Police, inspection and rescue teams need a six-rotor aircraft that carries a stabilised zoom camera and a loudspeaker, so that one crew can look at a scene and speak to the people in it. It travels in a van, is set up on rough ground by two people in gloves, and flies in steady rain. A specialist maker sells it from a catalogue. It is a premium product: reliability and quick repair come before price, though tooling must suit small numbers.

Crews already own 12-cell packs of 44.4 V and 26 Ah (200 × 150 × 88 mm, 5.3 kg), and must change them without tools. A bystander's hand or the radio pilot must be able to cut all power even if the autopilot has failed. Camera and loudspeaker must each come off separately for repair.

The maker has machining, sheet-metal, printing and electronics benches. Suppliers offer moulding, casting, forming, extrusion, forging, grinding, heat treatment, coating, circuit boards and finished carbon parts. Nobody in the house laminates.

| Target | Limit |
|---|---|
| Yearly volume | 100 |
| Take-off mass, both payloads fitted | 20 kg at most |
| Span over turning rotors | 2.6 m at most |
| Folded, standing on its own feet | 1.2 m across, 0.9 m high at most |
| Hover at 20 kg | 20 min at least |
| One motor lost at 20 kg | holds height and returns |
| Level landing at 20 kg | 1.5 m/s, no damage |
| Camera pan | 140° each way, 100°/s |
| Camera tilt | 20° up to straight down, the latter also with the nose 25° up |
| Horizon | held in a 30° bank |
| Loudspeaker | 35 W, aimed by hand from 25° below level to straight down |

The designer's answer:

**1. What 20 kg asks of each rotor**

At 20 kg each of six rotors lifts 196 / 6 = 33 N. If one motor fails, its opposite must idle, and four carry 49 N each. I choose bought 711 mm folding propellers, which give 72 N at 4,400 rpm for 2.2 N m.

| Case | Thrust | Torque (scales with thrust) | Motor |
|---|---|---|---|
| Hover | 33 N | 1.0 N m | 1.4 steady |
| Four rotors | 49 N | 1.5 N m | 2.8 peak |
| Full throttle | 72 N | 2.2 N m | 2.8 peak |

A direct-drive outrunner with an 81 × 8 stator does this without gears. Neighbours turn opposite ways and lean 3° opposite ways. In hover the lean adds 33 × sin 3° × 0.8 m = 1.4 N m of yaw to each rotor's 1.0.

**2. Rotor size and folding belong together**

The rotors stand 801 mm from the centre, so the span is 2 × 801 + 711 = 2.31 m, with over 80 mm between discs. An 813 mm propeller would hover on less power, but with the same gap between discs needs arms about 100 mm longer and a span of 2.62 m. That is over the limit.

Arms that swing sideways lose. Their hinges are only 245 mm apart, and an arm reaches 569 mm from hinge to rotor, so each would have to lie over its neighbour's hinge, at another height. Mine fold down. The hinge is 649 mm up and the pod ends 615 mm from it. A full 90° would leave under 40 mm. I stop at 80°, which leaves 61 mm for rough ground. Leg tubes 50 mm shorter would leave 13 mm, enough for flat ground only.

**3. A hinge that flight presses shut**

Full thrust gives 72 × 0.569 = 41 N m at the hinge. The pin lies low, so this moment presses the socket on the base's face. The sprung hook on top only holds the arm up on the ground.

A dropped arm brings about 4.5 J, an estimate. Four nested disc springs press a brake plate on each bush flange with 2,640 N: 2 × 2,640 × 0.15 × 4.5 mm = 3.6 N m, or 5.0 J over 80°. Whether the arm stops before it hits its cross pin hangs on the assumed friction of 0.15. That has to be measured, wet and dry, and the springs made stronger if it falls short.

The arm is a carbon tube, 35 × 33. Its stress at the socket's mouth is 72 × 512 / 883 mm³ = 42 MPa.

**4. Two thin plates make the body**

The same 41 N m across two plates 50 mm apart is 0.8 kN in each. One plate of the same total thickness, 2.2 mm, would bend: 6 × 41,000 / (46 × 2.2²) = 1,100 MPa over the hinge base's width. So the body is a 1.0 mm lower and a 1.2 mm upper plate of 7075, tied by four folded webs, two milled ribs and standoffs.

Carbon plate would be lighter. I accept aluminium because it is laser-cut here, and clinch nuts press straight into it. The battery sits 35 mm behind the centre, to balance the camera.

**5. Landing on springs**

A level landing at 20 kg and 1.5 m/s brings 22.5 J, plus 4.6 J from sinking. Rigid legs would have to take that by bending alone. Each leg instead slides 24 mm on a polyurethane spring, from 150 to 1,050 N: 2 × 600 × 0.024 = 29 J. The standing load of 98 N a leg stays under the preload, so the folded pods keep their clearance.

The legs splay 14.5°, so a frictionless skid bends them. At full stroke the side force is 271 N on a 0.58 m lever, or 158 N m, and gives about 280 MPa in the 7075 neck at the top.

**6. Keeping the camera still**

The gimbal hangs under the nose on eight hollow balls of 1.7 N/mm. With 1.8 kg they bounce at √(13,600 / 1.8) / 2π = 14 Hz, and pass on about a tenth of 47 Hz rotor shake. A stiff mount would pass all of it.

The lower damper plate is 2.5 mm thick. At 2 mm its ears would see up to 475 of 500 MPa in a hard landing, an estimate, and a broken ear could drop the camera. At 2.5 mm they see 475 × (2 / 2.5)² = 304 MPa.

Pan, roll and tilt each have a direct drive of 0.15 N m. Taking 1.45 kg at an 80 mm radius, reaching 100°/s in 0.2 s needs 0.08 N m at pan, the largest inertia. A trim weight balances roll. The roll drive carries the camera overhung, so it gets larger bearings, 22 mm apart, and a hardened shaft. Leads run through hollow shafts, and a stop ring in each drive keeps them from being wound up.

**7. The horn**

A folded horn with a bought 35 W driver hangs in a fork under the belly. Rubber washers give friction, so it is aimed without a tool.

**8. Power that a hand can cut**

The drives peak at 6 × 34 = 204 A. I use a 250 A plug, 225 A fuse and 250 A solid-state switch. The belly's stop button lies in the switch's own loop, and the command radio's kill output goes straight to the switch. Neither signal passes through the autopilot. Nor does the radio's supply, which would fail with it: the radio has its own lead from the converter's second 5 V output, and takes 4 / 5 = 0.8 A of its 3 A.

As the belly lies under the rotors, a bystander also gets a radio stop button. It comes in the box, and the crew sets it down 5 m from the middle of the landing place; the rotors reach 2.31 / 2 = 1.2 m. Its receiver stands behind the rear fairing, which is plastic and has no web behind it. It works on a latching kill input of the switch, which also feeds it. Its reception, and that nothing trips it falsely in flight, are to be tested.

The switch sits in the minus lead, and once closed it finds no voltage there to live on. It needs a thin lead from the main fuse's outlet, with a small fuse of its own, for itself and the receiver. The model lacks this lead.

Looms run inside the tubes. A loop in the bay pays out what a folding arm draws.

**9. Rain and battery changes**

A formed canopy stands on a foam seal, held by four thumb catches. Porous plugs close its vents. Motor bells are closed on top, and foam baffles shut the hinge bases.

**How the pieces are made**

- Milled 7075 or 6061: hinges, pods, leg mounts, gimbal arms. At 600 pods a year a casting tool is hard to justify, and the pod's wall is 1.2 mm.
- Turned: motor and gimbal rotors, shafts and spacers. Hinge pins, motor shafts and the roll shaft are hardened and ground.
- Laser-cut: plates, foam and flat rubber; skid caps are moulded rubber. Webs and battery tray are also folded.
- Moulded ASA: fairings (600 a year) and horn. The horn's tool serves only 100 a year; I choose it for a smooth 1.5 mm flare.
- Vacuum-formed ASA: canopy, over a single tool.
- Nylon powder printing: catches, mast, pylon and speaker cases, with bosses and ribs but no tools.
- Bought: carbon tubes and blades, stators, bearings, electronics, zoom block, dampers.

**Order of assembly**

1. Build motors, then pods and arms; build legs, propellers, gimbal and loudspeaker on the bench.
2. Screw arms, ribs, standoffs, supply units and legs to the lower plate.
3. Fit buttons, sockets, antennas and webs; hang the loudspeaker and the gimbal's hangers.
4. Fit power board and autopilot, and plug in the looms.
5. Stand the fairings in place and close with the upper plate; fit mast and tray.
6. Hang the gimbal, then fit the propellers.
7. With the stop button pressed, fit battery and canopy.

For service, gimbal and loudspeaker each come off from below with four screws and one plug. A propeller comes off with four screws.

**Check against the brief**

| Target | Verdict |
|---|---|
| 100 a year | Processes suit it; not costed |
| 20 kg | Not shown yet: 15.3 kg by comparison with carbon aircraft, perhaps 17.6 kg as drawn; the pieces' masses have to be summed from the model, then weighed |
| Span 2.6 m | Met, 2.31 m |
| Folded 1.2 × 0.9 m | Met, about 1.0 m across and 0.86 m high |
| Hover 20 min | To be tested. 1.0 N m × 310 rad/s × 6 / 0.8 = 2.3 kW; 80% of 1,154 Wh gives about 24 min |
| One motor lost | Not shown. Thrust suffices, 49 of 72 N, but 1.5 N m is over the steady 1.4: the stator's maker must say how long it bears that, or a stronger one is needed. The four rotors left can't steer yaw without upsetting roll or pitch, so a way to return while turning has to be worked out. Heat and control are then to be tested |
| Landing 1.5 m/s | Open: 29 against 27 J is too close on an assumed spring curve. The curve must be measured, and the spring or stroke enlarged if it falls short. The leg's neck needs a radius at its shoulder, which the model lacks; then to be tested |
| Pan 140°, 100°/s | Range met, 165°; drives rated 120°/s, to be tested |
| Tilt | Range met: 30° up, 120° down; holding torque to be tested |
| 30° bank | Range met, 45°; holding torque to be tested |
| Loudspeaker | Met: 35 W, 22° to 90° down |
| Rain | To be tested, once the camera case has gaskets at both ends; the model has none yet |
| Battery without tools | Met: four thumb catches, two buckled straps and one plug, all worked by hand. Handling these and the arms in gloves is to be tested |
| Power cut, autopilot failed | Missed as drawn, as the switch lacks its plus lead. With that lead, pilot's radio: met, as neither its signal nor its 5 V passes through the autopilot. Bystander: the radio stop button lies 5 − 1.2 = 3.8 m clear of the rotors; reception and false trips to be tested. The belly's button serves only with the rotors at rest |

Weak spots:

- A landing on one skid at 20 kg may exceed one spring's 14 J. This stays open: the buyer must say whether rough ground makes such landings part of the job. If so, each strut needs a stronger spring or a longer stroke.
- The horn can't rise above 22° down, because its receiver box is in the way; the brief's 25° is still reached.

**A power cut that still lacks one lead**

The model that follows has the stop receiver; its button comes in the box. It doesn't have the switch's plus lead yet, which holds up its release. A false trip in flight would drop the aircraft, so the tests of receiver and button hold it up too.

design.py (build123d, millimetres) builds the pieces and their assembly, and ends with product, the parts list, where each made piece names the folder of its shop programs. Its other words: bodies: what moves as one, the first standing still; joins: how the copies of a body hold; joints: a tree, each at 0 in the pose drawn; stops: copies that meet at the end of a range; springs: their two ends; cables: drawn only; order: each copy with the way it comes from, and how far; show: about six seconds of the product at work; yearly: how many are made in a year; spec: the ratings, loads, sizes and flows of such a product; drives: what moves each axis; tools: tool points with their payload; balances: it walks, flies, swims or balances. Part 1 of 5:

FILE: design.py
"""Industrial hexacopter with a zoom gimbal and a loudspeaker. Nose to +x, left side to +y, skids on z = 0."""

import functools
import math
from bisect import bisect
from itertools import accumulate

from build123d import *


# ---------------------------------------------------------------- workshop features

PITCH = {2: 0.4, 2.5: 0.45, 3: 0.5, 4: 0.7, 5: 0.8, 6: 1, 8: 1.25, 12: 0.75, 16: 1}  # ISO metric; M12 and M16 are the fine threads of panel parts
TAP_DRILL = {2: 1.6, 2.5: 2.05, 3: 2.5, 4: 3.3, 5: 4.2}
CLEAR = {2: 2.4, 2.5: 2.9, 3: 3.4, 4: 4.5, 5: 5.5}
DRILL_POINT, SUNK_HEAD = 140, 2.24  # degrees; an ISO 10642 head over its thread
PLAY, TIGHT, BEARING_FIT = 0.04, 0.02, 0.01  # a spigot is that much under its bore; the seats of pins and bearings are that much under size
SLIDING_FIT = 0.02  # G6: the seat of a bearing that floats is that much over size
GLUE = 0.1  # play of a bonded seat
JOURNAL_FIT = 0.005  # k5: a shaft is that much over its bearings' bore
PILOT, SMALL_PILOT = 2.3, 1.95  # for 2.9 and 2.2 tapping screws in plastic
STANDING = (Align.CENTER, Align.CENTER, Align.MIN)
X, Y, Z = Vector(1, 0, 0), Vector(0, 1, 0), Vector(0, 0, 1)
SIDES = (1, -1)


def polar(radius, angle):
    return radius * math.cos(math.radians(angle)), radius * math.sin(math.radians(angle))


def turn(point, angle, origin=(0, 0)):
    """A point of a sketch, turned about its origin and then moved there. A corner radius is kept."""
    cos, sin = polar(1, angle)
    return (origin[0] + point[0] * cos - point[1] * sin, origin[1] + point[0] * sin + point[1] * cos, *point[2:])


def bolt_circle(d, count=4, start=45):
    return [polar(d / 2, start + 360 * k / count) for k in range(count)]


def corners(x, y, centre=(0, 0)):
    return [(centre[0] + i * x, centre[1] + j * y) for i in SIDES for j in SIDES]


def mirrored(half):
    """An outline that is symmetric about its first axis."""
    return [*half, *((p[0], -p[1], *p[2:]) for p in reversed(half) if p[1])]


def level(points, z):
    return [(x, y, z) for x, y in points]


def outline(points, plane=Plane.XY):
    """A closed sketch through (u, v) or (u, v, corner radius)."""
    area = sum(a[0] * b[1] - a[1] * b[0] for a, b in zip(points, [*points[1:], points[0]]))
    with BuildSketch(plane) as flat:
        Polygon(*(p[:2] for p in points[:: 1 if area > 0 else -1]), align=None)
        for u, v, radius in (p for p in points if len(p) > 2):
            fillet(flat.vertices().sort_by_distance((u, v, 0))[0], radius)
    return flat.sketch


def spin(profile, mode=Mode.ADD):
    """Revolves a half section of (radius, z)."""
    revolve(outline(profile, Plane.XZ), Axis.Z, mode=mode)


def prism(points, axis, start, end, mode=Mode.ADD):
    """Extrudes an outline of (y, z) along "x", of (x, z) along "y" or of (x, y) along "z"."""
    plane, way = {"x": (Plane.YZ.offset(start), X), "y": (Plane.XZ.offset(-start), Y), "z": (Plane.XY.offset(start), Z)}[axis]
    extrude(outline(points, plane), end - start, dir=way, mode=mode)


def block(x0, x1, y0, y1, z0, z1, radius=0, mode=Mode.ADD):
    prism([(*p, radius) if radius else p for p in ((x0, y0), (x1, y0), (x1, y1), (x0, y1))], "z", z0, z1, mode)


def bosses(points, way, d, length, mode=Mode.ADD):
    with Locations(*(Plane(p, z_dir=way).location for p in points)):
        Cylinder(d / 2, length, align=STANDING, mode=mode)


def holes(points, way, d, depth):
    bosses(points, way, d, depth, Mode.SUBTRACT)


def tapped(points, way, d, depth):
    """Blind threads, with the tap drill three pitches deeper and its point."""
    core, floor = TAP_DRILL[d] / 2, depth + 3 * PITCH[d]
    holes(points, way, d, depth)
    holes(points, way, 2 * core, floor)
    with Locations(*(Plane(Vector(p) + way * floor, z_dir=way).location for p in points)):
        Cone(core, 0, core / math.tan(math.radians(DRILL_POINT / 2)), align=STANDING, mode=Mode.SUBTRACT)


def counterbored(points, way, d, depth, sunk):
    """For ISO 4762 heads."""
    holes(points, way, CLEAR[d], depth)
    holes(points, way, {2.5: 5, 3: 6}[d], sunk)


def countersunk(points, way, d, depth):
    """For ISO 10642 heads."""
    holes(points, way, CLEAR[d], depth)
    with Locations(*(Plane(p, z_dir=way).location for p in points)):
        Cone(SUNK_HEAD * d / 2, 0, SUNK_HEAD * d / 2, align=STANDING, mode=Mode.SUBTRACT)


def lead_in(point, way, d, size=0.5):
    """Chamfers the mouth of a bore."""
    with Locations(Plane(point, z_dir=way).location):
        Cone(d / 2 + size, d / 2 - size, 2 * size, align=STANDING, mode=Mode.SUBTRACT)


def lollipop(d, length, half, radius):
    """A disc with a bar toward -x, blended into it."""
    with BuildSketch() as flat:
        Circle(d / 2)
        Rectangle(length, 2 * half, align=(Align.MAX, Align.CENTER))
        fillet([v for v in flat.vertices() if 1 - length < v.X < 0], radius)
    return flat.sketch


def on_spline(cage, t):
    """The point at t (0 at the first of the cage, 1 at the second, and so on) of its cubic B-spline."""
    k = min(int(t), len(cage) - 2)
    b, c, t = cage[k], cage[k + 1], t - k
    a, d = cage[k - 1] if k else b * 2 - c, cage[k + 2] if k + 2 < len(cage) else c * 2 - b
    return (a * (1 - t) ** 3 + b * (3 * t**3 - 6 * t * t + 4) + c * (1 + 3 * t + 3 * t * t - 3 * t**3) + d * t**3) / 6


def even_steps(cage, count):
    """Values of t at equal distances along a spline: a loft through uneven sections bulges."""
    fine = [k / 20 for k in range(20 * (len(cage) - 1) + 1)]
    run = [0, *accumulate((on_spline(cage, b) - on_spline(cage, a)).length for a, b in zip(fine, fine[1:]))]
    spots = [(min(bisect(run, s), len(run) - 1), s) for s in (run[-1] * k / count for k in range(count + 1))]
    return [fine[i] - (run[i] - s) / (run[i] - run[i - 1]) / 20 for i, s in spots]


def ring_section(bore, d, z0, z1):
    return [(bore / 2, z0), (d / 2, z0), (d / 2, z1), (bore / 2, z1)]


def make_ring(bore, d, z0, z1):
    with BuildPart() as ring:
        spin(ring_section(bore, d, z0, z1))
    return ring.part


def make_turned(profile):
    with BuildPart() as piece:
        spin(profile)
    return piece.part


# ---------------------------------------------------------------- main sizes

AZIMUTHS = range(30, 360, 60)  # of the arms, from the nose
BELLY, BAY = 643, 50  # underside of the lower plate, room between the two
BELLY_T, PLATE = 1, 1.2
FLOOR = BELLY + BELLY_T
CEILING = FLOOR + BAY
DECK = CEILING + PLATE
ARM_ROOT, ARM_Z, DIHEDRAL = 250, CEILING - 20.5, 6  # where the arm's axis leaves the hinge, and its rise
MOTOR_AT, CANT = 561, 3  # along the arm; neighbouring motors lean opposite ways, for yaw
TUBE_D, TUBE_WALL = 35, 1  # the tubes are bought carbon-epoxy
TRACK, SKID_Z, SPLAY = 607, 19, 14.5
PAN_X, GIMBAL_Z, TILT_X = 176, 392, 200
HORN_PIVOT, HORN_DIP = (-122, 0, 504), 29

# ---------------------------------------------------------------- arm hinge
# Socket and tube are drawn along the arm (s, n), base and latch level: socket and base from the arm's root, the tube from its inner end, the latch from its pin.

FOLD_PIN, FOLD_PIN_D, FOLD = (-7.5, -23.5), 6, 80  # folded, the pods hang 61 over the ground
STOP_PIN, STOP_PIN_D, STOP_PIN_L = (-5, -10), 5, 45
LATCH_PIN, LATCH_PIN_D, LATCH_PIN_L, LATCH_LIFT = (-12, 25.5), 3, 20, 18
BUSH_D, BUSH_L, BUSH_FLANGE, BUSH_FLANGE_D, BRAKE_T = 8, 4, 1, 12, 1
SOCKET_L, SOCKET_FLAT, SOCKET_FACE, SOCKET_FLOOR = 49, 21.5, 9, 3
TUBE_SEAT, SOCKET_EYE, EYE_BEVEL = TUBE_D + 0.1, 31, 1
CATCH_L, CATCH_TOP = 4.5, 25.5
HOOK_PLAY, LATCH_EYE = 0.04, LATCH_PIN_D + 0.2  # with its play on the pin, the hook drops behind a catch that is 0.14 off
CROSS_SCREW_AT = 24
LUG_HALF, SLIT, SLIT_SAW = 6, 1.2, 40
SOCKET_PINCH = [(33, -26.5), (43.5, -26.5)]
SOCKET_SLIT_END = (36, -36)  # centre of the saw
SOCKET_WINDOW, SOCKET_FLUTE, FLUTE_FLOOR = (24, 26, 7), (7, 3.5, 15), 20  # in each slanted face: middle, size along the arm and across it
BASE_HALF, BASE_BACK, BASE_BAR, BRIDGE_BACK, BRIDGE = 23, -50, 6.5, -36, 6.5
BASE_TOP, BASE_FOOT = CEILING - ARM_Z, FLOOR - ARM_Z
CHEEK, CHEEK_PLAY = SOCKET_FACE + BUSH_FLANGE + BRAKE_T, 0.2  # the tongue is pressed on the left cheek, and is free of the right one
PIN_STEP_D, PIN_HEAD_D, PIN_FLAT, HEAD_RECESS, NUT_RECESS = 8, 11, 4.2, 2.5, 7
HINGE_DISC, HINGE_DISCS, HINGE_SQUEEZE, HINGE_SHIM = (6.2, 12.5, 0.7, 1), 4, 0.22, 0.5  # bore, outside, thickness, free height
BAFFLE_AT, BAFFLE_T, BAFFLE_SQUEEZE = -32.5, 5, 0.5  # foam that shuts the hinge base against rain
BASE_SCREW_Y, BASE_REAR_SCREW = 19, -45
BASE_TOP_SCREWS = [(x, s * BASE_SCREW_Y) for x in (BASE_REAR_SCREW, -13) for s in SIDES]
BASE_FOOT_SCREWS = [(x, s * BASE_SCREW_Y) for x in (BASE_REAR_SCREW, -18) for s in SIDES]
LATCH_AT = turn(LATCH_PIN, DIHEDRAL)
LATCH_HALF, LATCH_HEAD_HALF, LATCH_HEAD_BACK, EAR = 4.5, 12, 5.5, 4
LATCH_SOLE = LATCH_AT[1] - BASE_TOP
SPRING_X, SPRING_D, SPRING_WIRE, SPRING_COILS, SPRING_FREE = -11.5, 6, 0.8, 8, 19  # 14 N shut and 25 N open
SPRING_SEAT, SPRING_POCKET = 4, 7  # in the base, in the latch
SPRING_L = SPRING_SEAT + LATCH_SOLE + SPRING_POCKET
LATCH_RECESS, LATCH_RECESS_DEEP = [(7.3, 7, 1.8), (15.5, 7, 1.8), (7.3, 21, 1.8)], 7  # in each side of its head


def make_hinge_base():
    slope = math.tan(math.radians(DIHEDRAL))
    with BuildPart() as base:
        side = [(BASE_BACK, BASE_FOOT), (-BASE_FOOT * slope, BASE_FOOT, 6.5), (-BASE_TOP * slope, BASE_TOP), (BASE_BACK, BASE_TOP),
                (BASE_BACK, BASE_TOP - BASE_BAR), (-9, BASE_TOP - BASE_BAR, 5.5), (-9, BASE_FOOT + BASE_BAR, 5.5), (BASE_BACK, BASE_FOOT + BASE_BAR)]
        prism(side, "y", -BASE_HALF, BASE_HALF)  # the front face takes the rotor's thrust
        way = [(-60, 15), (-25, 15, 7.5), (-17, CHEEK), (10, CHEEK), (10, -CHEEK - CHEEK_PLAY), (-17, -CHEEK - CHEEK_PLAY), (-25, -15, 7.5), (-60, -15)]  # for tongue and loom
        prism(way, "z", BASE_FOOT, BASE_TOP - BRIDGE, Mode.SUBTRACT)
        block(-70, BRIDGE_BACK, -15, 15, BASE_FOOT, BASE_TOP, 7.5, Mode.SUBTRACT)
        for s in SIDES:
            block(LATCH_AT[0] - EAR, LATCH_AT[0] + EAR, s * (LATCH_HALF + 0.1), s * LATCH_PIN_L / 2, BASE_TOP, LATCH_AT[1] + EAR)
        for at, d in ((FOLD_PIN, FOLD_PIN_D), (STOP_PIN, STOP_PIN_D - TIGHT), (LATCH_PIN, LATCH_PIN_D - TIGHT)):
            x, z = turn(at, DIHEDRAL)
            holes([(x, -BASE_HALF, z)], Y, d, 2 * BASE_HALF)
        x, z = turn(FOLD_PIN, DIHEDRAL)
        holes([(x, 0, z)], -Y, PIN_STEP_D, BASE_HALF)
        for s, deep, high in ((1, NUT_RECESS, 7.5), (-1, HEAD_RECESS, PIN_FLAT + 0.1)):  # the right one keys the flat of the pin's head
            prism([(x - 8.5, BASE_FOOT - 1), (x - 8.5, z + high, 3.5), (10, z + high), (10, BASE_FOOT - 1)], "y", s * (BASE_HALF - deep), s * BASE_HALF, Mode.SUBTRACT)
        holes(level(BASE_TOP_SCREWS, BASE_TOP), -Z, 4, BASE_BAR + 5)
        holes(level(BASE_FOOT_SCREWS, BASE_FOOT), Z, 4, BASE_BAR + 5)
        holes([(LATCH_AT[0] + SPRING_X, 0, BASE_TOP)], -Z, SPRING_D + 1, SPRING_SEAT)
    return base.part


def pinch_clamp(screws, saw_end, mouth):
    """The slit of a tube clamp, sawn from its mouth, and the holes of its M3 screws."""
    x, z = saw_end
    with BuildSketch(Plane.XZ) as cut:
        SlotCenterPoint(((x + mouth) / 2, z), (x, z), SLIT_SAW)
    extrude(cut.sketch, SLIT / 2, both=True, mode=Mode.SUBTRACT)
    holes([(x, 0, z) for x, z in screws], -Y, CLEAR[3], SOCKET_FLAT)
    holes([(x, 0, z) for x, z in screws], Y, 3, SOCKET_FLAT)
    holes([(x, -LUG_HALF, z) for x, z in screws], -Y, 6, SOCKET_FLAT)


def make_arm_socket():
    (s, n), eye = FOLD_PIN, BUSH_FLANGE_D / 2
    tail = turn((STOP_PIN[0] - s, STOP_PIN[1] - n), FOLD)[1] - STOP_PIN_D / 2  # its back meets the stop pin when the arm hangs
    with BuildPart() as socket:
        prism(mirrored([(SOCKET_FLAT, SOCKET_FACE), (SOCKET_FACE, SOCKET_FLAT), (-SOCKET_FACE, SOCKET_FLAT), (-SOCKET_FLAT, SOCKET_FACE)]), "x", 0, SOCKET_L)
        block(0, CATCH_L, -SOCKET_FACE, SOCKET_FACE, SOCKET_FLAT, CATCH_TOP)
        tongue = [(s - 16, n + tail), (s - 9, n + tail, 4.5), (s - 4, n + eye, 4), (16, n + eye), (16, -SOCKET_FLAT), (9, -SOCKET_FLAT, 8), (s + 5, n - eye, 5), (s - 3, n - eye, 5), (s - 16, n - 2)]
        prism(tongue, "y", -SOCKET_FACE, SOCKET_FACE)
        prism([(0, -SOCKET_FLAT), (0, n), (22, n, 6), (29, -31, 3), (SOCKET_L, -31, 3), (SOCKET_L, -SOCKET_FLAT)], "y", -LUG_HALF, LUG_HALF)
        holes([(SOCKET_L, 0, 0)], -X, TUBE_SEAT, SOCKET_L - SOCKET_FLOOR)
        lead_in((SOCKET_L, 0, 0), -X, TUBE_SEAT)
        holes([(0, 0, 0)], X, SOCKET_EYE, SOCKET_FLOOR)
        lead_in((0, 0, 0), X, SOCKET_EYE, EYE_BEVEL)
        holes([(s, -SOCKET_FACE, n)], Y, BUSH_D, 2 * SOCKET_FACE)
        holes([(CROSS_SCREW_AT, -SOCKET_FLAT, 0)], Y, 4, 2 * SOCKET_FLAT)
        pinch_clamp(SOCKET_PINCH, SOCKET_SLIT_END, 2 * SOCKET_L)
        for y, z in bolt_circle(2):
            with BuildSketch(Plane((SOCKET_WINDOW[0], 0, 0), x_dir=X, z_dir=(0, y, z))):
                SlotOverall(*SOCKET_WINDOW[1:])
            extrude(amount=2 * SOCKET_FLAT, mode=Mode.SUBTRACT)
            with BuildSketch(Plane((SOCKET_FLUTE[0], 0, 0), x_dir=X, z_dir=(0, y, z)).offset(FLUTE_FLOOR)):
                SlotOverall(*SOCKET_FLUTE[:0:-1], rotation=90)
            extrude(amount=SOCKET_FLAT, mode=Mode.SUBTRACT)
    return socket.part


def make_latch():
    hook = CATCH_L - LATCH_PIN[0] + HOOK_PLAY  # its face is square to the line from the pin, so load doesn't lift it
    nose = [turn(p, DIHEDRAL) for p in ((hook - 5.6, 3.3, 2.7), (hook, 3.3, 2.7), (hook, -3.6), (hook + 1.4, -3.6), (hook + 6, 0.5))]
    heel = (-LATCH_SOLE * math.tan(math.radians(LATCH_LIFT / 2)), -LATCH_SOLE)  # the slope behind it lands on the base when open
    head = [(nose[0][0] + 0.7, -LATCH_SOLE), *nose, (11, 18, 2), (LATCH_HEAD_BACK, 18)]
    with BuildPart() as latch:
        prism([(LATCH_HEAD_BACK, -LATCH_SOLE), *head], "y", -LATCH_HEAD_HALF, LATCH_HEAD_HALF)
        lever = [(LATCH_HEAD_BACK, -LATCH_SOLE), (LATCH_HEAD_BACK, 18), (0, 18, 2.6), (0, 23.5, 2.6), (5, 26.5), (5, 28), (-9, 28, 4), (-10, 10, 3), (-17, 9, 2), turn((-17, 0), -LATCH_LIFT, heel), (*heel, LATCH_SOLE)]
        prism(lever, "y", -LATCH_HALF, LATCH_HALF)
        for s in SIDES:
            prism(LATCH_RECESS, "y", s * (LATCH_HEAD_HALF - LATCH_RECESS_DEEP), s * LATCH_HEAD_HALF, Mode.SUBTRACT)
        holes([(0, -LATCH_HALF, 0)], Y, LATCH_EYE, 2 * LATCH_HALF)
        holes([(SPRING_X, 0, SPRING_POCKET)], -Z, SPRING_D + 1, 2 * SPRING_POCKET)
    return latch.part


# The pin is drawn from the middle of the hinge toward its nut.
DISC_SEAT = BASE_HALF - NUT_RECESS + HINGE_SHIM
PIN_NUT = DISC_SEAT + HINGE_DISC[3] + (HINGE_DISCS - 1) * HINGE_DISC[2] - HINGE_SQUEEZE
PIN_HEAD, PIN_THREAD = (-BASE_HALF, HEAD_RECESS - BASE_HALF - 0.5), (DISC_SEAT + 0.5, 27.5)
PIN_STEP_R, PIN_R = (PIN_STEP_D - PLAY) / 2, (FOLD_PIN_D - PLAY) / 2
FOLD_PIN_SECTION = [(0, PIN_HEAD[0]), (PIN_HEAD_D / 2 - 0.5, PIN_HEAD[0]), (PIN_HEAD_D / 2, PIN_HEAD[0] + 0.5), (PIN_HEAD_D / 2, PIN_HEAD[1]), (PIN_STEP_R, PIN_HEAD[1]),
                    (PIN_STEP_R, -CHEEK), (PIN_R, -CHEEK), (PIN_R, PIN_THREAD[1] - 0.5), (PIN_R - 0.5, PIN_THREAD[1]), (0, PIN_THREAD[1])]


def make_grooved(profile, *grooves):
    """A turned piece with outside grooves of (floor diameter, from, to)."""
    with BuildPart() as piece:
        spin(profile)
        for d, z0, z1 in grooves:
            spin(ring_section(d, d + 4, z0, z1), Mode.SUBTRACT)
    return piece.part


def make_hinge_pin():
    with BuildPart() as pin:
        spin(FOLD_PIN_SECTION)
        block(PIN_FLAT, PIN_HEAD_D, -PIN_HEAD_D, PIN_HEAD_D, *PIN_HEAD, mode=Mode.SUBTRACT)
    return pin.part


def make_brake_plate():
    """Drawn from the hinge pin; the stop pin keeps it from turning."""
    key = tuple(a - b for a, b in zip(STOP_PIN, FOLD_PIN))
    with BuildPart() as plate:
        with BuildSketch():
            SlotCenterPoint((key[0] / 2, key[1] / 2), key, STOP_PIN_D + 3)
            Circle(BUSH_FLANGE_D / 2)
            cut_circles([(0, 0)], FOLD_PIN_D + 0.2)
            cut_circles([key], STOP_PIN_D + 0.2)
        extrude(amount=BRAKE_T)
    return plate.part


def make_hinge_baffle():
    """Slit to go over the loom. It fills the hinge base, and its wings bear on the lips of both fairings."""
    wing, tongue, top = BASE_HALF + 1.5, 15 + BAFFLE_SQUEEZE, BASE_TOP - BASE_BAR + BAFFLE_SQUEEZE
    bar, foot = BASE_FOOT + BASE_BAR - BAFFLE_SQUEEZE, BASE_FOOT - BAFFLE_SQUEEZE
    half = [(wing, top), (wing, bar), (tongue, bar), (tongue, foot)]
    with BuildPart() as baffle:
        with BuildSketch():
            add(outline([*half, *((-y, z) for y, z in reversed(half))]))
            Circle(LOOM_D / 2, mode=Mode.SUBTRACT)
            Rectangle(0.3, BAY, align=(Align.CENTER, Align.MAX), mode=Mode.SUBTRACT)
        extrude(amount=BAFFLE_T)
    return baffle.part


def make_latch_spring():
    return make_ring(SPRING_D - 2 * SPRING_WIRE, SPRING_D, 0, SPRING_L)


# ---------------------------------------------------------------- tube and motor pod
# Pod, motor and propeller share one origin: where the motor's axis crosses the tube's.

POD_D, POD_WALL, POD_LOW, POD_TOP, POD_ROOF, POD_CHAMFER = 92, 1.2, -13.5, 12, 2, 1.5
POD_MOUTH, POD_SEAT, POD_SOCKET_D, POD_NECK, POD_WAIST = -104, -68, 40, -55, 15
POD_LUG, POD_PINCH, POD_SLIT_END, POD_SET_SCREW = -29, [(-99, -24.5), (-87, -24.5)], (-90, -36), -84
WIRE_WAY_D, WIRE_WAY_Z, NECK_STEPS = 20, -1.5, [(30, 4), (25, 9)]  # steps behind the seat: diameter, depth
POD_GROOVE_Z, POD_GROOVE_W, POD_GROOVE_DEEP, POD_GROOVE_ARC, POD_GROOVE_SAW = 7.5, 0.5, 0.3, 140, 20
MOTOR_PCD, MOTOR_SPIGOT = 35, 26
POD_VENTS, POD_VENT_D = bolt_circle(62, 6, 30), 18
COVER_SCREWS, COVER_BOSS, COVER_T, COVER_VENTS, COVER_VENT_ARC = bolt_circle(85), 6, 0.8, (23, 29.5, 36), 80
LENS_HALF, LENS_TOP, LENS_CORNER, LENS_BACK, LED_Z = 7, 3, 3, 34, -5
LENS_SCREWS, LENS_FOOT = [(40.3, s * 7) for s in SIDES], 8  # hold the lens on the cover
TUBE_L = MOTOR_AT + POD_SEAT - SOCKET_FLOOR
TUBE_INDEX, TUBE_INDEX_HOLE, TUBE_CROSS_HOLE = MOTOR_AT + POD_SET_SCREW - SOCKET_FLOOR, 2.7, 4.2
TUBE_INDEX_WAYS = [(0, *polar(1, a)) for a in (90 + CANT, 270 - CANT)]  # turning the tube over reverses the cant


def make_arm_tube():
    with BuildPart() as tube:
        bosses([(0, 0, 0)], X, TUBE_D, TUBE_L)
        holes([(0, 0, 0)], X, TUBE_D - 2 * TUBE_WALL, TUBE_L)
        holes([(CROSS_SCREW_AT - SOCKET_FLOOR, -TUBE_D, 0)], Y, TUBE_CROSS_HOLE, 2 * TUBE_D)
        for way in TUBE_INDEX_WAYS:
            holes([(TUBE_INDEX, 0, 0)], Vector(way), TUBE_INDEX_HOLE, TUBE_D)
    return tube.part


LOOM_D = 7  # two 14 AWG cores and a signal core in a braided sleeve
WIRE_GROMMET_AT, WIRE_GROMMET_T = 9, 3


def make_wire_grommet():
    """Slit to go over the loom. Squeezed into the tube's root, it grips the loom where it leaves the hinge."""
    with BuildPart() as grommet:
        with BuildSketch():
            Circle(TUBE_D / 2 - TUBE_WALL + 0.3)
            Circle(LOOM_D / 2, mode=Mode.SUBTRACT)
            Rectangle(0.6, TUBE_D, align=(Align.CENTER, Align.MIN), mode=Mode.SUBTRACT)
        extrude(amount=WIRE_GROMMET_T)
    return grommet.part


def window_outline(inset=0):
    half, top = LENS_HALF - inset, LENS_TOP - inset
    return [(-half, POD_LOW), (half, POD_LOW), (half, top, LENS_CORNER - inset), (-half, top, LENS_CORNER - inset)]


def make_motor_pod():
    rim, half, neck_top = POD_D / 2, POD_SOCKET_D / 2, POD_TOP - POD_CHAMFER
    with BuildSketch() as plan:
        Circle(rim)
        add(outline(mirrored([(POD_MOUTH, half + 1), (POD_SEAT, half + 1), (POD_NECK, POD_WAIST, 9), (-30, POD_WAIST)])))
        fillet([v for v in plan.vertices() if POD_NECK + 5 < v.X < -30], 8)
    with BuildSketch(Plane.YZ.offset(POD_MOUTH)) as end:
        Circle(half)
        Rectangle(2 * LUG_HALF, -POD_LUG, align=(Align.CENTER, Align.MAX))
        fillet([v for v in end.vertices() if POD_LUG + 1 < v.Y < -1], 7.5)
    with BuildSketch() as room:
        Circle(rim - POD_WALL)
        cut_circles(COVER_SCREWS, COVER_BOSS)
        fillet([v for v in room.vertices() if abs(v.Y) > 1 and math.hypot(v.X, v.Y) > rim - POD_WALL - 0.01], 4.5)
    with BuildPart() as pod:
        extrude(end.sketch, POD_NECK - POD_MOUTH)
        block(POD_NECK, rim, -rim, rim, POD_LOW, POD_TOP)
        extrude(plan.sketch, POD_D, both=True, mode=Mode.INTERSECT)
        side = [(POD_MOUTH, POD_LUG, 3), (-82, POD_LUG, 4), (POD_NECK - 3, POD_LOW, 8), (rim, POD_LOW), (rim, POD_TOP), (-rim, POD_TOP), (-rim, neck_top),
                (POD_NECK + 1, neck_top, 8), (POD_SEAT, half + 0.5), (POD_MOUTH, half + 0.5)]
        prism(side, "y", -rim, rim, Mode.INTERSECT)
        spin([(rim - POD_CHAMFER, POD_TOP), (rim, neck_top), (rim + 7, neck_top), (rim + 7, POD_TOP)], Mode.SUBTRACT)
        extrude(room.sketch.moved(Pos(0, 0, POD_LOW)), POD_TOP - POD_ROOF - POD_LOW, mode=Mode.SUBTRACT)
        prism(window_outline(), "x", rim - 5, rim, Mode.SUBTRACT)
        with BuildSketch(Plane.XY.offset(POD_GROOVE_Z)):
            SlotArc(Edge.make_circle(rim - POD_GROOVE_DEEP + POD_GROOVE_SAW / 2, start_angle=-POD_GROOVE_ARC, end_angle=POD_GROOVE_ARC), POD_GROOVE_SAW)
        extrude(amount=POD_GROOVE_W, mode=Mode.SUBTRACT)
        holes([(POD_MOUTH, 0, 0)], X, TUBE_SEAT, POD_SEAT - POD_MOUTH)
        lead_in((POD_MOUTH, 0, 0), X, TUBE_SEAT)
        holes([(POD_SEAT, 0, WIRE_WAY_Z)], X, WIRE_WAY_D, 30)
        for d, depth in NECK_STEPS:
            holes([(POD_SEAT, 0, WIRE_WAY_Z / 2)], X, d, depth)
        holes([(0, 0, POD_TOP)], -Z, MOTOR_SPIGOT, POD_ROOF)
        holes(level(bolt_circle(MOTOR_PCD), POD_TOP), -Z, CLEAR[4], POD_ROOF)
        holes(level(POD_VENTS, POD_TOP), -Z, POD_VENT_D, POD_ROOF)
        tapped(level(COVER_SCREWS, POD_LOW), Z, 2.5, 6)
        holes([(POD_SET_SCREW, 0, 0)], Z, 2.5, POD_SOCKET_D)
        pinch_clamp(POD_PINCH, POD_SLIT_END, 2 * POD_MOUTH)
    return pod.part


# The controller and its three keyed sockets are drawn from the cover's inner face
ESC_D, ESC_BACK, ESC_FRONT, ESC_H, ESC_DECK, ESC_SCREWS, ESC_INLET_Z = 70, -16, 21, 11, 8, [(0, 22), (0, -22)], 2
PHASE_SOCKET, PHASE_PLUG_R, PHASE_PLUG_L, PHASE_NOSE = (-2, -24, ESC_DECK + 5.5), 5.5, 10, 6  # the middle of its mouth; the plug passes a vent
LIGHT_SOCKET, LIGHT_PLUG, LIGHT_PLUG_L = (ESC_FRONT + 3, 15, LED_Z - POD_LOW), (4, 3), 3


def make_pod_cover():
    with BuildPart() as cover:
        with BuildSketch():
            Circle(POD_D / 2)
            for places, d in ((COVER_SCREWS, 2.5), (ESC_SCREWS, 3), (LENS_SCREWS, 2)):
                with Locations(places):
                    Circle(CLEAR[d] / 2, mode=Mode.SUBTRACT)
            for radius in COVER_VENTS:
                with PolarLocations(0, 2):
                    SlotArc(Edge.make_circle(radius, start_angle=-COVER_VENT_ARC / 2, end_angle=COVER_VENT_ARC / 2), 3, mode=Mode.SUBTRACT)
        extrude(amount=COVER_T)
    return cover.part


def make_pod_lens():
    rim = POD_D / 2
    with BuildPart() as lens:
        prism(window_outline(0.2), "x", LENS_BACK + 7, rim)
        bosses([(0, 0, POD_LOW)], Z, POD_D, 30, Mode.INTERSECT)
        with BuildSketch(Plane.XY.offset(POD_LOW)):  # flange behind the pod's wall
            Circle(rim - POD_WALL - 0.1)
            with Locations((rim, 0)):
                Rectangle(2 * (rim - LENS_BACK - 7), 2 * LENS_HALF + 6, mode=Mode.INTERSECT)
        extrude(amount=LENS_TOP - 0.2 - POD_LOW)
        block(LENS_BACK, LENS_BACK + 8, -4.2, 4.2, POD_LOW, LED_Z + 4.2)
        bosses(level(LENS_SCREWS, POD_LOW), Z, 6.4, LENS_FOOT)
        holes(level(LENS_SCREWS, POD_LOW), Z, SMALL_PILOT, LENS_FOOT - 1)
        holes([(LENS_BACK, 0, LED_Z)], X, 5.1, 8)
    return lens.part


def phase_plug_outline(inset=0):
    """A rounded triangle round its three pins."""
    return [(*polar(2 * (PHASE_PLUG_R - inset), a), 3.5 - inset) for a in (90, 210, 330)]


def make_speed_controller():
    at = lambda points, centre: [turn(p, 0, centre) for p in points]
    (x, *phases), (u, v, w), (wide, high) = PHASE_SOCKET, LIGHT_SOCKET, LIGHT_PLUG
    with BuildPart() as controller:
        bosses([(0, 0, 0)], Z, ESC_D, ESC_H)
        block(ESC_BACK, ESC_FRONT, -ESC_D, ESC_D, 0, ESC_H, mode=Mode.INTERSECT)
        block(ESC_BACK + 9, ESC_D, -ESC_D, 10, ESC_DECK, ESC_H, 2, Mode.SUBTRACT)
        bosses([(-4, y, ESC_DECK + 1) for y in (-8, 3)], X, 9, 18)  # capacitors
        prism(at(arm_plug_outline(1), (0, ESC_INLET_Z)), "x", ESC_BACK, ESC_BACK + 7, Mode.SUBTRACT)
        prism(at(phase_plug_outline(), phases), "x", x - 12, x)
        prism(at(phase_plug_outline(1), phases), "x", x - PHASE_NOSE - 0.5, x, Mode.SUBTRACT)
        block(ESC_FRONT, u + wide / 2 + 1, v, v + 5, w - high / 2 - 1, w + high / 2 + 1)
        block(u - wide / 2, u + wide / 2, v, v + LIGHT_PLUG_L, w - high / 2, w + high / 2, mode=Mode.SUBTRACT)
        holes(level(ESC_SCREWS, 0), Z, 3, 6)
    return controller.part


def make_phase_plug():
    with BuildPart() as plug:
        prism(phase_plug_outline(0.99), "x", -PHASE_NOSE, 0)
        prism(phase_plug_outline(0.2), "x", 0, PHASE_PLUG_L)
    return plug.part


def make_light_plug():
    x, z = (size / 2 + 0.01 for size in LIGHT_PLUG)
    with BuildPart() as plug:
        block(-x, x, -LIGHT_PLUG_L, LIGHT_PLUG_L, -z, z)
    return plug.part


# ---------------------------------------------------------------- lift motor: an 81 x 8 outrunner

STATOR_D, STATOR_BORE, STATOR_Z, STACK, SLOTS, POLES, AIR_GAP = 81, 27, 28, 8, 36, 42, 0.4
FOOT_D, FOOT_TOP, FOOT_HUB_D, FINS, FIN = 74, 17.5, 43, 12, 3
SHAFT_D, BEARING_D, BEARING_W, MOTOR_EYE, WAVE = 10, 22, 6, 19, 1.2  # 6900
LOWER_BEARING, UPPER_BEARING, SPACER_T = 16, 41, 1
BELL_D, BELL_LOW, BELL_CEILING, BELL_TOP = 89, 19.5, UPPER_BEARING + BEARING_W + SPACER_T, 54
FLUX_D, FLUX_BORE, FLUX_Z = 87, 84.4, (STATOR_Z - 1, STATOR_Z + STACK + 1)  # the ring's wall carries 1.7 tesla
HUB_SCREWS, HUB_SEAT_D, HUB_SPIGOT, SPIGOT_H = corners(*polar(11.5, 24)), 30, 14, 1.5
MOTOR_BASE_SECTION = [
    (BEARING_D / 2 + 0.4, POD_TOP - 2), (MOTOR_SPIGOT / 2 - 0.4, POD_TOP - 2), ((MOTOR_SPIGOT - PLAY) / 2, POD_TOP - 1.6), ((MOTOR_SPIGOT - PLAY) / 2, POD_TOP), (FOOT_D / 2, POD_TOP),
    (FOOT_D / 2, FOOT_TOP), (STATOR_BORE / 2 + 1.2, FOOT_TOP), (STATOR_BORE / 2 + 1.2, STATOR_Z), (STATOR_BORE / 2 - 0.03, STATOR_Z), (STATOR_BORE / 2 - 0.03, STATOR_Z + STACK),
    (STATOR_BORE / 2 - 0.5, STATOR_Z + STACK + 1), (STATOR_BORE / 2 - 0.5, BELL_CEILING - 1.5), (BEARING_D / 2 + 0.4, BELL_CEILING - 1.5), ((BEARING_D + SLIDING_FIT) / 2, BELL_CEILING - 1.9),
    ((BEARING_D + SLIDING_FIT) / 2, UPPER_BEARING - WAVE), (MOTOR_EYE / 2, UPPER_BEARING - WAVE), (MOTOR_EYE / 2, LOWER_BEARING + BEARING_W),
    ((BEARING_D - BEARING_FIT) / 2, LOWER_BEARING + BEARING_W), ((BEARING_D - BEARING_FIT) / 2, POD_TOP - 1.6)]
BELL_SECTION = [
    (FLUX_D / 2, BELL_LOW), (BELL_D / 2, BELL_LOW), (BELL_D / 2, BELL_CEILING + 0.5), (BELL_D / 2 - 0.8, BELL_CEILING + 1.3), (HUB_SEAT_D / 2, BELL_TOP - 3.5), (HUB_SEAT_D / 2, BELL_TOP),
    (SHAFT_D / 2 + 0.3, BELL_TOP), (SHAFT_D / 2 - 0.015, BELL_TOP - 0.3), (SHAFT_D / 2 - 0.015, BELL_CEILING), (FLUX_D / 2 - 0.4, BELL_CEILING), (FLUX_D / 2 - 0.4, FLUX_Z[1]), (FLUX_D / 2, FLUX_Z[1])]
BELL_GROOVES = [(BELL_D - 0.4, z, z + 0.7) for z in (22, 43, 45.5)]
FLUX_SECTION = ring_section(FLUX_BORE, FLUX_D - PLAY, *FLUX_Z)
SHAFT_END, SHAFT_BORE, JOURNAL_D = LOWER_BEARING - SPACER_T - 3, 7, SHAFT_D + JOURNAL_FIT
SHAFT_SECTION = [(SHAFT_BORE / 2, SHAFT_END), (SHAFT_D / 2 - 0.5, SHAFT_END), (JOURNAL_D / 2, SHAFT_END + 0.5), (JOURNAL_D / 2, BELL_TOP), ((HUB_SPIGOT - PLAY) / 2, BELL_TOP),
                 ((HUB_SPIGOT - PLAY) / 2, BELL_TOP + SPIGOT_H - 0.4), (HUB_SPIGOT / 2 - 0.4, BELL_TOP + SPIGOT_H), (SHAFT_BORE / 2, BELL_TOP + SPIGOT_H)]
SHAFT_GROOVE = (9.6, LOWER_BEARING - SPACER_T - 1.1, LOWER_BEARING - SPACER_T)  # DIN 471 10 x 1
MOTOR_SPACER_SECTION = ring_section(SHAFT_D + 0.1, 12.5, LOWER_BEARING + BEARING_W, UPPER_BEARING)  # between the inner rings


def make_motor_base():
    with BuildSketch(Plane.XY.offset(POD_TOP)) as star:
        Circle(FOOT_HUB_D / 2)
        with PolarLocations(0, FINS // 2, start_angle=180 / FINS, angular_range=180):
            Rectangle(FOOT_D + 2, FIN)
        fillet([v for v in star.vertices() if abs(v.Y) > 1 and math.hypot(v.X, v.Y) < FOOT_D / 2], 4.5)
    with BuildSketch(Plane.XY.offset(POD_TOP)) as gaps:
        Circle(FOOT_D)
        add(star.sketch_local, mode=Mode.SUBTRACT)
    with BuildPart() as base:
        spin(MOTOR_BASE_SECTION)
        extrude(gaps.sketch, FOOT_TOP - POD_TOP, mode=Mode.SUBTRACT)  # cooling fins
        holes(level(bolt_circle(MOTOR_PCD), POD_TOP), Z, 4, FOOT_TOP - POD_TOP)
    return base.part


def make_motor_bell():
    with BuildPart() as bell:
        add(make_grooved(BELL_SECTION, *BELL_GROOVES))
        holes(level(HUB_SCREWS, BELL_CEILING), Z, 3, BELL_TOP - BELL_CEILING)
    return bell.part


def make_flux_ring():
    return make_turned(FLUX_SECTION)


def make_motor_shaft():
    return make_grooved(SHAFT_SECTION, SHAFT_GROOVE)


def make_motor_spacer():
    return make_turned(MOTOR_SPACER_SECTION)


def make_stator_stack(d, bore, z, stack, slots, yoke):
    """Laminations: a yoke of that diameter with its teeth."""
    with BuildPart() as laminations:
        with BuildSketch(Plane.XY.offset(z)):
            Circle(d / 2)
            Circle(bore / 2, mode=Mode.SUBTRACT)
            with PolarLocations(yoke / 2, slots):
                Rectangle(d, 1.6, align=(Align.MIN, Align.CENTER), mode=Mode.SUBTRACT)
            if yoke - bore > 24:
                with PolarLocations((yoke + bore) / 4, 8):
                    Circle((yoke - bore) / 4 - 2.5, mode=Mode.SUBTRACT)
        extrude(amount=stack)
    return laminations.part


def make_stator_coils(d, z, stack, slots, yoke, tall):
    """The end turns over and under each tooth."""
    with BuildPart() as coils:
        for z0 in (z - tall, z + stack):
            with BuildSketch(Plane.XY.offset(z0)):
                with PolarLocations((d + yoke) / 4 - 0.5, slots, start_angle=180 / slots):
                    Rectangle((d - yoke) / 2 - 1.5, math.pi * yoke / slots - 0.5)
            extrude(amount=tall)
    return coils.part


def make_magnets(d, bore, z0, z1, poles):
    with BuildPart() as magnets:
        with BuildSketch(Plane.XY.offset(z0)):
            Circle(d / 2)
            Circle(bore / 2, mode=Mode.SUBTRACT)
            with PolarLocations(bore / 2, poles):
                Rectangle((d - bore) * 0.6, 0.8, mode=Mode.SUBTRACT)
        extrude(amount=z1 - z0)
    return magnets.part


# ---------------------------------------------------------------- folding propeller

PROP_D, BLADE_BOLT_X = 711, 31  # the blades are bought carbon-epoxy, in weighed and balanced pairs
HUB_L, HUB_W, HUB_T, HUB_STEP, HUB_INSET, HUB_GAP, HUB_PLATE_T = 84, 22, 6, 3, 1, 10, 3
HUB_TOP = BELL_TOP + HUB_T
# The bolt clamps plate, sleeve and hub solid. The blade's bush turns on the sleeve, and a disc spring gives it 170 N mm of friction
SLEEVE_PIN_D, BLADE_EYE, BLADE_BUSH_L, BLADE_WASHER = 8, 10, 8, 0.5
BLADE_DISC, BLADE_SQUEEZE = (8.2, 16, 0.4, 0.9), 0.3  # bore, outside, thickness, free height
BOLT_HOLE, BOLT_L, NUT_SLOT, NUT_SUNK = 5.1, 22, 8.2, 3.5  # a slot under each end of the hub holds the bolt's lock nut
BLADE_SLEEVE_SECTION = [(BOLT_HOLE / 2, 0), ((SLEEVE_PIN_D - PLAY) / 2, 0), ((SLEEVE_PIN_D - PLAY) / 2, HUB_GAP - 0.3), (SLEEVE_PIN_D / 2 - 0.3, HUB_GAP), (BOLT_HOLE / 2, HUB_GAP)]
ROOT_W, ROOT_L, ROOT_T = 20, 60, HUB_GAP - 2 * BLADE_WASHER - BLADE_DISC[3] + BLADE_SQUEEZE
BLADE_Z, ROOT_PLAY = HUB_TOP + BLADE_WASHER + ROOT_T / 2, 0.3
BLADE_FOLD = 90 + math.degrees(ROOT_PLAY / (HUB_W / 2 - HUB_INSET))  # until the root lies on the hub's wall
BLADE_EDGE = 0.4  # both edges are drawn with a land
# The blade's cage: radius, leading edge, trailing edge, pitch angle, thickness. A pair lifts 72 N at 4400 rpm, for 2.2 N m
BLADE_CAGE = [(42, 8, -8.5, 0, 4), (50, 13, -24, 7, 4.1), (60, 18.5, -40, 12, 4.1), (72, 21, -50.5, 14.5, 4.1), (86, 21.5, -51, 15, 4), (112, 18, -44, 14.5, 3.7),
              (155, 13.5, -36, 12.5, 3.2), (205, 10, -30.5, 10.5, 2.7), (255, 7.5, -26, 8.5, 2.3), (305, 5.5, -21.5, 7, 1.9), (PROP_D / 2, 4, -17.5, 6, 1.6)]
BLADE_SECTIONS, BLADE_RISE = 36, 2  # the rise of the tip

def make_hub():
    wall, half = BLADE_BOLT_X - ROOT_W / 2 - ROOT_PLAY, HUB_W / 2 - HUB_INSET
    with BuildPart() as hub:
        for inset, high in ((0, HUB_STEP), (HUB_INSET, HUB_T)):
            with BuildSketch(Plane.XY.offset(BELL_TOP)):
                SlotOverall(HUB_L - 2 * inset, HUB_W - 2 * inset)
            extrude(amount=high)
        for s in SIDES:
            block(s * (wall - 2), s * wall, -half, half, HUB_TOP, HUB_TOP + HUB_GAP)
        bosses([(0, 0, HUB_TOP)], Z, 6, HUB_GAP)
        holes([(0, 0, BELL_TOP)], Z, HUB_SPIGOT, SPIGOT_H + 0.5)
        counterbored(level(HUB_SCREWS, HUB_TOP), -Z, 3, HUB_T, HUB_T - HUB_STEP)
        holes([(s * BLADE_BOLT_X, 0, HUB_TOP) for s in SIDES], -Z, BOLT_HOLE, HUB_T)
        for s in SIDES:
            block(s * (BLADE_BOLT_X - 5.5), s * HUB_L, -NUT_SLOT / 2, NUT_SLOT / 2, BELL_TOP, BELL_TOP + NUT_SUNK, 3, Mode.SUBTRACT)
    return hub.part


def make_hub_plate():
    """The screws that hold the propeller on the motor pass through its windows."""
    with BuildPart() as plate:
        with BuildSketch():
            SlotOverall(HUB_L, HUB_W)
            with Locations((BLADE_BOLT_X, 0), (-BLADE_BOLT_X, 0)):
                Circle(BOLT_HOLE / 2, mode=Mode.SUBTRACT)
            with PolarLocations(0, 2):
                add(outline(mirrored([(6, 8, 4), (18.5, 8, 1.5)])), mode=Mode.SUBTRACT)
            with Locations((0, 7), (0, -7)):
                SlotOverall(8, 3, mode=Mode.SUBTRACT)
        extrude(amount=HUB_PLATE_T)
    return plate.part


def make_blade_sleeve():
    return make_turned(BLADE_SLEEVE_SECTION)


def blade_rows():
    """The cage, smoothed, at even steps of the radius."""
    plan, section = [Vector(*row[:3]) for row in BLADE_CAGE], [Vector(*row[3:]) for row in BLADE_CAGE]
    return [(*on_spline(plan, t), *tuple(on_spline(section, t))[:2]) for t in even_steps([X * row[0] for row in BLADE_CAGE], BLADE_SECTIONS)]


def blade_edges(row, hand):
    """Middle of the leading and the trailing edge at one row, from the blade's bolt."""
    radius, lead, trail, pitch, _ = row
    return [Vector(radius - BLADE_BOLT_X, hand * y, y * math.tan(math.radians(pitch)) + BLADE_RISE * (radius - BLADE_CAGE[0][0]) * 2 / PROP_D) for y in (lead, trail)]


def blade_section(row, hand):
    lead, trail = blade_edges(row, hand)
    land, camber = Z * BLADE_EDGE / 2, row[4] - BLADE_EDGE
    skins = []
    for way, share in ((1, 0.9), (-1, 0.1)):
        points = [lead + (trail - lead) * t + (land + Z * camber * share * full) * way for t, full in ((0, 0), (0.1, 0.62), (0.33, 1), (0.66, 0.68), (1, 0))]
        skins.append(Edge.make_spline(points, parameters=[0, 0.12, 0.34, 0.66, 1]))
    return Face(Wire([skins[0], Edge.make_line(trail + land, trail - land), skins[1], Edge.make_line(lead - land, lead + land)]))


def make_blade(hand=1):
    """hand 1 turns anticlockwise, seen from above."""
    with BuildPart() as blade:
        loft([blade_section(row, hand) for row in blade_rows()])
        with BuildSketch():
            SlotCenterPoint(((ROOT_L - BLADE_BOLT_X - ROOT_W / 2) / 2, 0), (0, 0), ROOT_W)
        extrude(amount=ROOT_T / 2, both=True)
        holes([(0, 0, -ROOT_T)], Z, BLADE_EYE + GLUE, 2 * ROOT_T)
    return blade.part


def make_blade_ccw():
    return make_blade(1)


def make_blade_cw():
    return make_blade(-1)


def make_blade_bolt():
    with BuildPart() as bolt:
        spin([(0, 2), (6, 2), (6.5, 1.5), (6.5, 0), (2.5, 0), (2.5, 0.5 - BOLT_L), (2, -BOLT_L), (0, -BOLT_L)])
        hex_socket(3, 2, 3)
    return bolt.part


# ---------------------------------------------------------------- centre frame

# The twelve-sided body at three heights: z, distance of the faces between the arms, distance of the faces at the arms
BODY_ROWS = [(FLOOR, 247, 239.5), (ARM_Z, 258, 247.5), (CEILING, 251, 243)]
FAIRING_WALL, FAIRING_GAP = 1.6, 27  # each fairing ends this far from an arm's axis
TAB_X, TAB_L, TAB_Y, RIB = 238, 3, 20, 1.8
LIP_ROOT, LIP_TIP, LIP_PLAY = 1.5, 0.7, 0.3  # a lip behind each end reaches to the hinge base, and keeps rain out of the bay
# Webs and ribs make a box of the two plates: four webs lead the slanted arms to those over the legs, and a rib leads the battery to each leg.
# The plates then see up to 23 MPa a g, so up to 295 of their 500 in the hardest landing
WEB_AT, WEB_ANGLES, WEB_HALF, WEB_T, WEB_BEND, WEB_FLANGE = 201, (60, 120, 240, 300), 81, 1, 1, 12
WEB_NUTS, WEB_WINDOWS, WEB_WINDOW_D, WEB_NOTCH = [(-6.5, y) for y in (-75, 0, 75)], (-52, -17.5, 17.5, 52), 26, (46, 20, 3)  # the notch clears an antenna's nut
WEB_SCREWS = [turn((WEB_AT + x, y), a) for a in WEB_ANGLES for x, y in WEB_NUTS]
RIB_FROM, RIB_TO, RIB_T, RIB_WEB, RIB_RIM, RIB_THREAD, RIB_EYE = 68, 118, 8, 1.2, 1.5, 8.2, 24
LEG_SCREWS = corners(BASE_SCREW_Y, RIB_TO)
TRAY_X = -35  # puts the centre of mass under the rotors' centre
TRAY_SCREWS = corners(85, 55, (TRAY_X, 0)) + [(-BASE_SCREW_Y, s * RIB_FROM) for s in SIDES]
PYLON_EARS = [p for p in TRAY_SCREWS if p[0] < 0]  # the loudspeaker hangs on two standoffs and the ribs, and so on both plates
POSTS = [p for p in LEG_SCREWS + TRAY_SCREWS if p[0] != -BASE_SCREW_Y]  # M4 standoffs between the plates
STRAP_X, STRAP_W, STRAP_T, STRAP_SLOT, TRIM_T = (TRAY_X - 50, TRAY_X + 50), 20, 1.2, (26, 6), 1
BATTERY = (200, 150, 88)
STRAP_EDGE = BATTERY[1] / 2 - TRIM_T  # of the slots in the deck
BOARD_FLAT, BOARD_RADIUS, BOARD_T, BOARD_POST = 60, 4, 1.6, 8  # a hexagon, with a flat toward each arm
BOARD_CORNERS = bolt_circle(4 * BOARD_FLAT / math.sqrt(3), 6, 0)
BOARD_SCREWS = [turn((55.5, -13 if a < 180 else 13), a) for a in AZIMUTHS]  # one beside each arm's socket
PLUG_AT, PLUG, PLUG_POLE, PLUG_TAIL, PLUG_H, PLUG_SCREWS = (-190, 0), (20, 40), 10, 8.5, 30, [(0, 26), (0, -26)]
# In the belly
BUTTON_AT, BUTTON_D, STOP_BUTTON_AT, STOP_BUTTON_D = (-215, 45), 12, (-205, -42), 16
PAYLOAD_PLUGS = {"Gimbal": ((178, 0), 16, 36), "Speaker": ((-203, 12), 12, 34)}  # place, thread, reach under the belly
WHIPS, STUBS, ANTENNA_HOLE = [(-60, s * 210) for s in SIDES], [(-135, s * 142) for s in SIDES], 8
HANGER_Y, HANGER_T, HANGER_TOP_SCREWS = 61, 6, (143, 181)
HANGER_POSTS = [(x, s * HANGER_Y) for x in HANGER_TOP_SCREWS for s in SIDES]  # M3 standoffs tie the hangers to both plates
GNSS_AT = (sum(HANGER_TOP_SCREWS) / 2, 0)
PYLON_X, PYLON_SCREWS = -55, corners(28, 22)
CATCH_X, CATCH_Y, CATCH_OPEN, CATCH_STUD, CATCH_STUD_D, CATCH_STUD_PLAY = 90, 223, 35, (11, 190), 3, 0.2  # the stud (radius, angle) runs in a slot of the deck
CATCH_SCREWS, CLINCH_HOLE, RIM_STOPS = corners(CATCH_X, CATCH_Y), 4.2, corners(62, 211)  # a post behind the rim keeps it on each peg
# Fuse and switch have an M5 terminal on a ledge at each end, screwed from above
POWER_X, POWER_Y, POWER_UNIT, POLE_X, POLE_H, POLE_THREAD, BOOT_D = -107, 18, (54, 34, 22), 19, 10, 8, 17
# Units on the floor of the bay: place, heading of their sockets, length, width, height
UNITS = {
    "Flight controller": ((118, 0), 180, 70, 44, 18),
    "Main fuse": ((POWER_X, POWER_Y), 180, *POWER_UNIT),
    "Main switch": ((POWER_X, -POWER_Y), 0, *POWER_UNIT),
    "Converter 5 V": ((208, 0), 90, 56, 30, 14),
    "Converter 12 V": (polar(140, 60), 240, 56, 30, 14),
    "Converter 24 V": (polar(140, 120), 300, 56, 30, 14),
    "Data radio": (polar(125, 240), 60, 56, 38, 14),
    "Video radio": (polar(140, 300), 120, 72, 46, 20),
    "Stop receiver": ((-225, 10), 270, 40, 18, 12)}
PAD_T = 4


def unit_screws(name):
    at, heading, length, _, _ = UNITS[name]
    return [turn((s * (length / 2 - 7), 0), heading, at) for s in SIDES]


def at_arms(points):
    """Points given from an arm's root, at all six arms."""
    return [turn((ARM_ROOT + x, y), a) for a in AZIMUTHS for x, y in points]


def body_outline(row, inset=0):
    between, at_arm = row[1] - inset, row[2] - inset
    half = 2 * at_arm - math.sqrt(3) * between
    return [turn((between, s * half), a) for a in range(0, 360, 60) for s in (-1, 1)]


def cut_circles(points, d):
    with Locations(points):
        Circle(d / 2, mode=Mode.SUBTRACT)


def cut_tab_slots():
    for y in (TAB_Y, -TAB_Y):
        with PolarLocations(0, 6):
            with Locations((TAB_X, y)):
                Rectangle(TAB_L + 0.4, RIB + 0.4, mode=Mode.SUBTRACT)


def make_lower_plate():
    with BuildPart() as plate:
        with BuildSketch():
            Polygon(*body_outline(BODY_ROWS[0]), align=None)
            with PolarLocations(ARM_ROOT, 6, start_angle=AZIMUTHS[0]):  # for the swing of the tongues
                RectangleRounded(32, 2 * (CHEEK + CHEEK_PLAY), 2, mode=Mode.SUBTRACT)
            cut_tab_slots()
            cut_circles(at_arms(BASE_FOOT_SCREWS) + LEG_SCREWS + TRAY_SCREWS, CLEAR[4])
            cut_circles(BOARD_SCREWS + HANGER_POSTS + WEB_SCREWS + [p for name in list(UNITS)[1:] for p in unit_screws(name)], CLEAR[3])
            cut_circles(WHIPS + STUBS, ANTENNA_HOLE + 0.2)
            for at, d, *_ in ((BUTTON_AT, BUTTON_D), (STOP_BUTTON_AT, STOP_BUTTON_D), *PAYLOAD_PLUGS.values()):
                cut_circles([at], d + 0.2)
        extrude(amount=BELLY_T)
    return plate.part


def stud_slot(x, y):
    """Its ends stop the rim catch there, shut and open."""
    (radius, shut), spare = CATCH_STUD, math.degrees(CATCH_STUD_PLAY / CATCH_STUD[0])
    way = [polar(radius, a) for a in (shut - spare, shut - CATCH_OPEN / 2, shut - CATCH_OPEN + spare)]
    return Edge.make_three_point_arc(*((x + u * x / CATCH_X, y + v * y / CATCH_Y) for u, v in way))


def make_upper_plate():
    with BuildPart() as plate:
        with BuildSketch():
            Polygon(*body_outline(BODY_ROWS[2]), align=None)
            with PolarLocations(ARM_ROOT, 6, start_angle=AZIMUTHS[0]):  # for the latches
                RectangleRounded(-2 * BRIDGE_BACK - 6, 2 * LATCH_HEAD_HALF + 2, 3, mode=Mode.SUBTRACT)
            cut_tab_slots()
            cut_circles(at_arms(BASE_TOP_SCREWS) + LEG_SCREWS + TRAY_SCREWS, CLEAR[4])
            cut_circles([turn(p, 0, PLUG_AT) for p in PLUG_SCREWS] + HANGER_POSTS + WEB_SCREWS + RIM_STOPS, CLEAR[3])
            cut_circles(CATCH_SCREWS, CLINCH_HOLE)
            for at in CATCH_SCREWS:
                SlotArc(stud_slot(*at), CATCH_STUD_D + 2 * CATCH_STUD_PLAY, mode=Mode.SUBTRACT)
            with Locations(PLUG_AT):
                RectangleRounded(PLUG[0] + 0.4, PLUG[1] + 0.4, 2, mode=Mode.SUBTRACT)
            with Locations([(x, s * (STRAP_EDGE + STRAP_SLOT[1] / 2)) for x in STRAP_X for s in SIDES]):
                RectangleRounded(*STRAP_SLOT, 1, mode=Mode.SUBTRACT)
            for x, size in ((TRAY_X, (152, 110, 20)), (100, (76, 92, 14)), (POWER_X - POLE_X, (BOOT_D + 3, 2 * PLUG_POLE + BOOT_D + 3, 9))):  # windows, the last for the rear terminals
                with Locations((x, 0)):
                    RectangleRounded(*size, mode=Mode.SUBTRACT)
            for a in AZIMUTHS:
                across, wide = {30: (12, 40), 90: (0, 40), 270: (0, 40), 330: (-12, 40)}.get(a, (0, 60))  # the front ones keep off the hangers' posts
                with Locations(Rot(0, 0, a) * Pos(165, across)):
                    RectangleRounded(52, wide, 14, mode=Mode.SUBTRACT)
            cut_circles([polar(148, a) for a in WEB_ANGLES], 70)
            cut_circles([(195, 0)], 78)
            cut_circles([(x, s * y) for x, y in ((92, 70), (-199, 52)) for s in SIDES] + [(-158, 0)], 28)
        extrude(amount=PLATE)
    return plate.part


def make_frame_web():
    """A channel, drawn from the foot of its outer face. Clinch nuts in its flanges take the screws of both plates."""
    outer, (at, wide, high) = WEB_BEND + WEB_T, WEB_NOTCH
    with BuildPart() as web:
        prism([(-WEB_FLANGE, 0), (0, 0, outer), (0, BAY, outer), (-WEB_FLANGE, BAY), (-WEB_FLANGE, BAY - WEB_T), (-WEB_T, BAY - WEB_T, WEB_BEND), (-WEB_T, WEB_T, WEB_BEND), (-WEB_FLANGE, WEB_T)], "y", -WEB_HALF, WEB_HALF)
        holes([(0, y, BAY / 2) for y in WEB_WINDOWS], -X, WEB_WINDOW_D, WEB_T)
        holes(level(WEB_NUTS, 0), Z, CLINCH_HOLE, BAY)
        for s in SIDES:
            block(-WEB_FLANGE, 0, s * at - wide / 2, s * at + wide / 2, 0, high, mode=Mode.SUBTRACT)
    return web.part


def make_frame_rib():
    """Drawn flat, from its middle. Its corners take the screws of tray, pylon and leg mount."""
    screw, edge = (RIB_TO - RIB_FROM) / 2, BAY / 2
    end, boss, low = screw + RIB_T / 2, screw - RIB_T / 2, edge - RIB_THREAD - 4
    room = [(end - RIB_RIM, low, 3), (boss, low, 2), (boss, edge - RIB_RIM, 3)]
    with BuildPart() as rib:
        block(-end, end, -edge, edge, 0, RIB_T)
        prism(mirrored([*room, *((-p[0], *p[1:]) for p in reversed(room))]), "z", RIB_WEB, RIB_T, Mode.SUBTRACT)
        holes([(0, 0, 0)], Z, RIB_EYE, RIB_WEB)
        for s in SIDES:
            tapped([(x, s * edge, RIB_T / 2) for x in (screw, -screw)], -Y * s, 4, RIB_THREAD)
    return rib.part


def body_hull(inset=0):
    return Solid.make_loft([Wire.make_polygon(level(body_outline(row, inset), row[0] - FLOOR)) for row in BODY_ROWS], ruled=True)


def fairing_sector(gap=FAIRING_GAP):
    return mirrored([(2 * gap, 0), turn((300, 0), 30, (2 * gap, 0))])
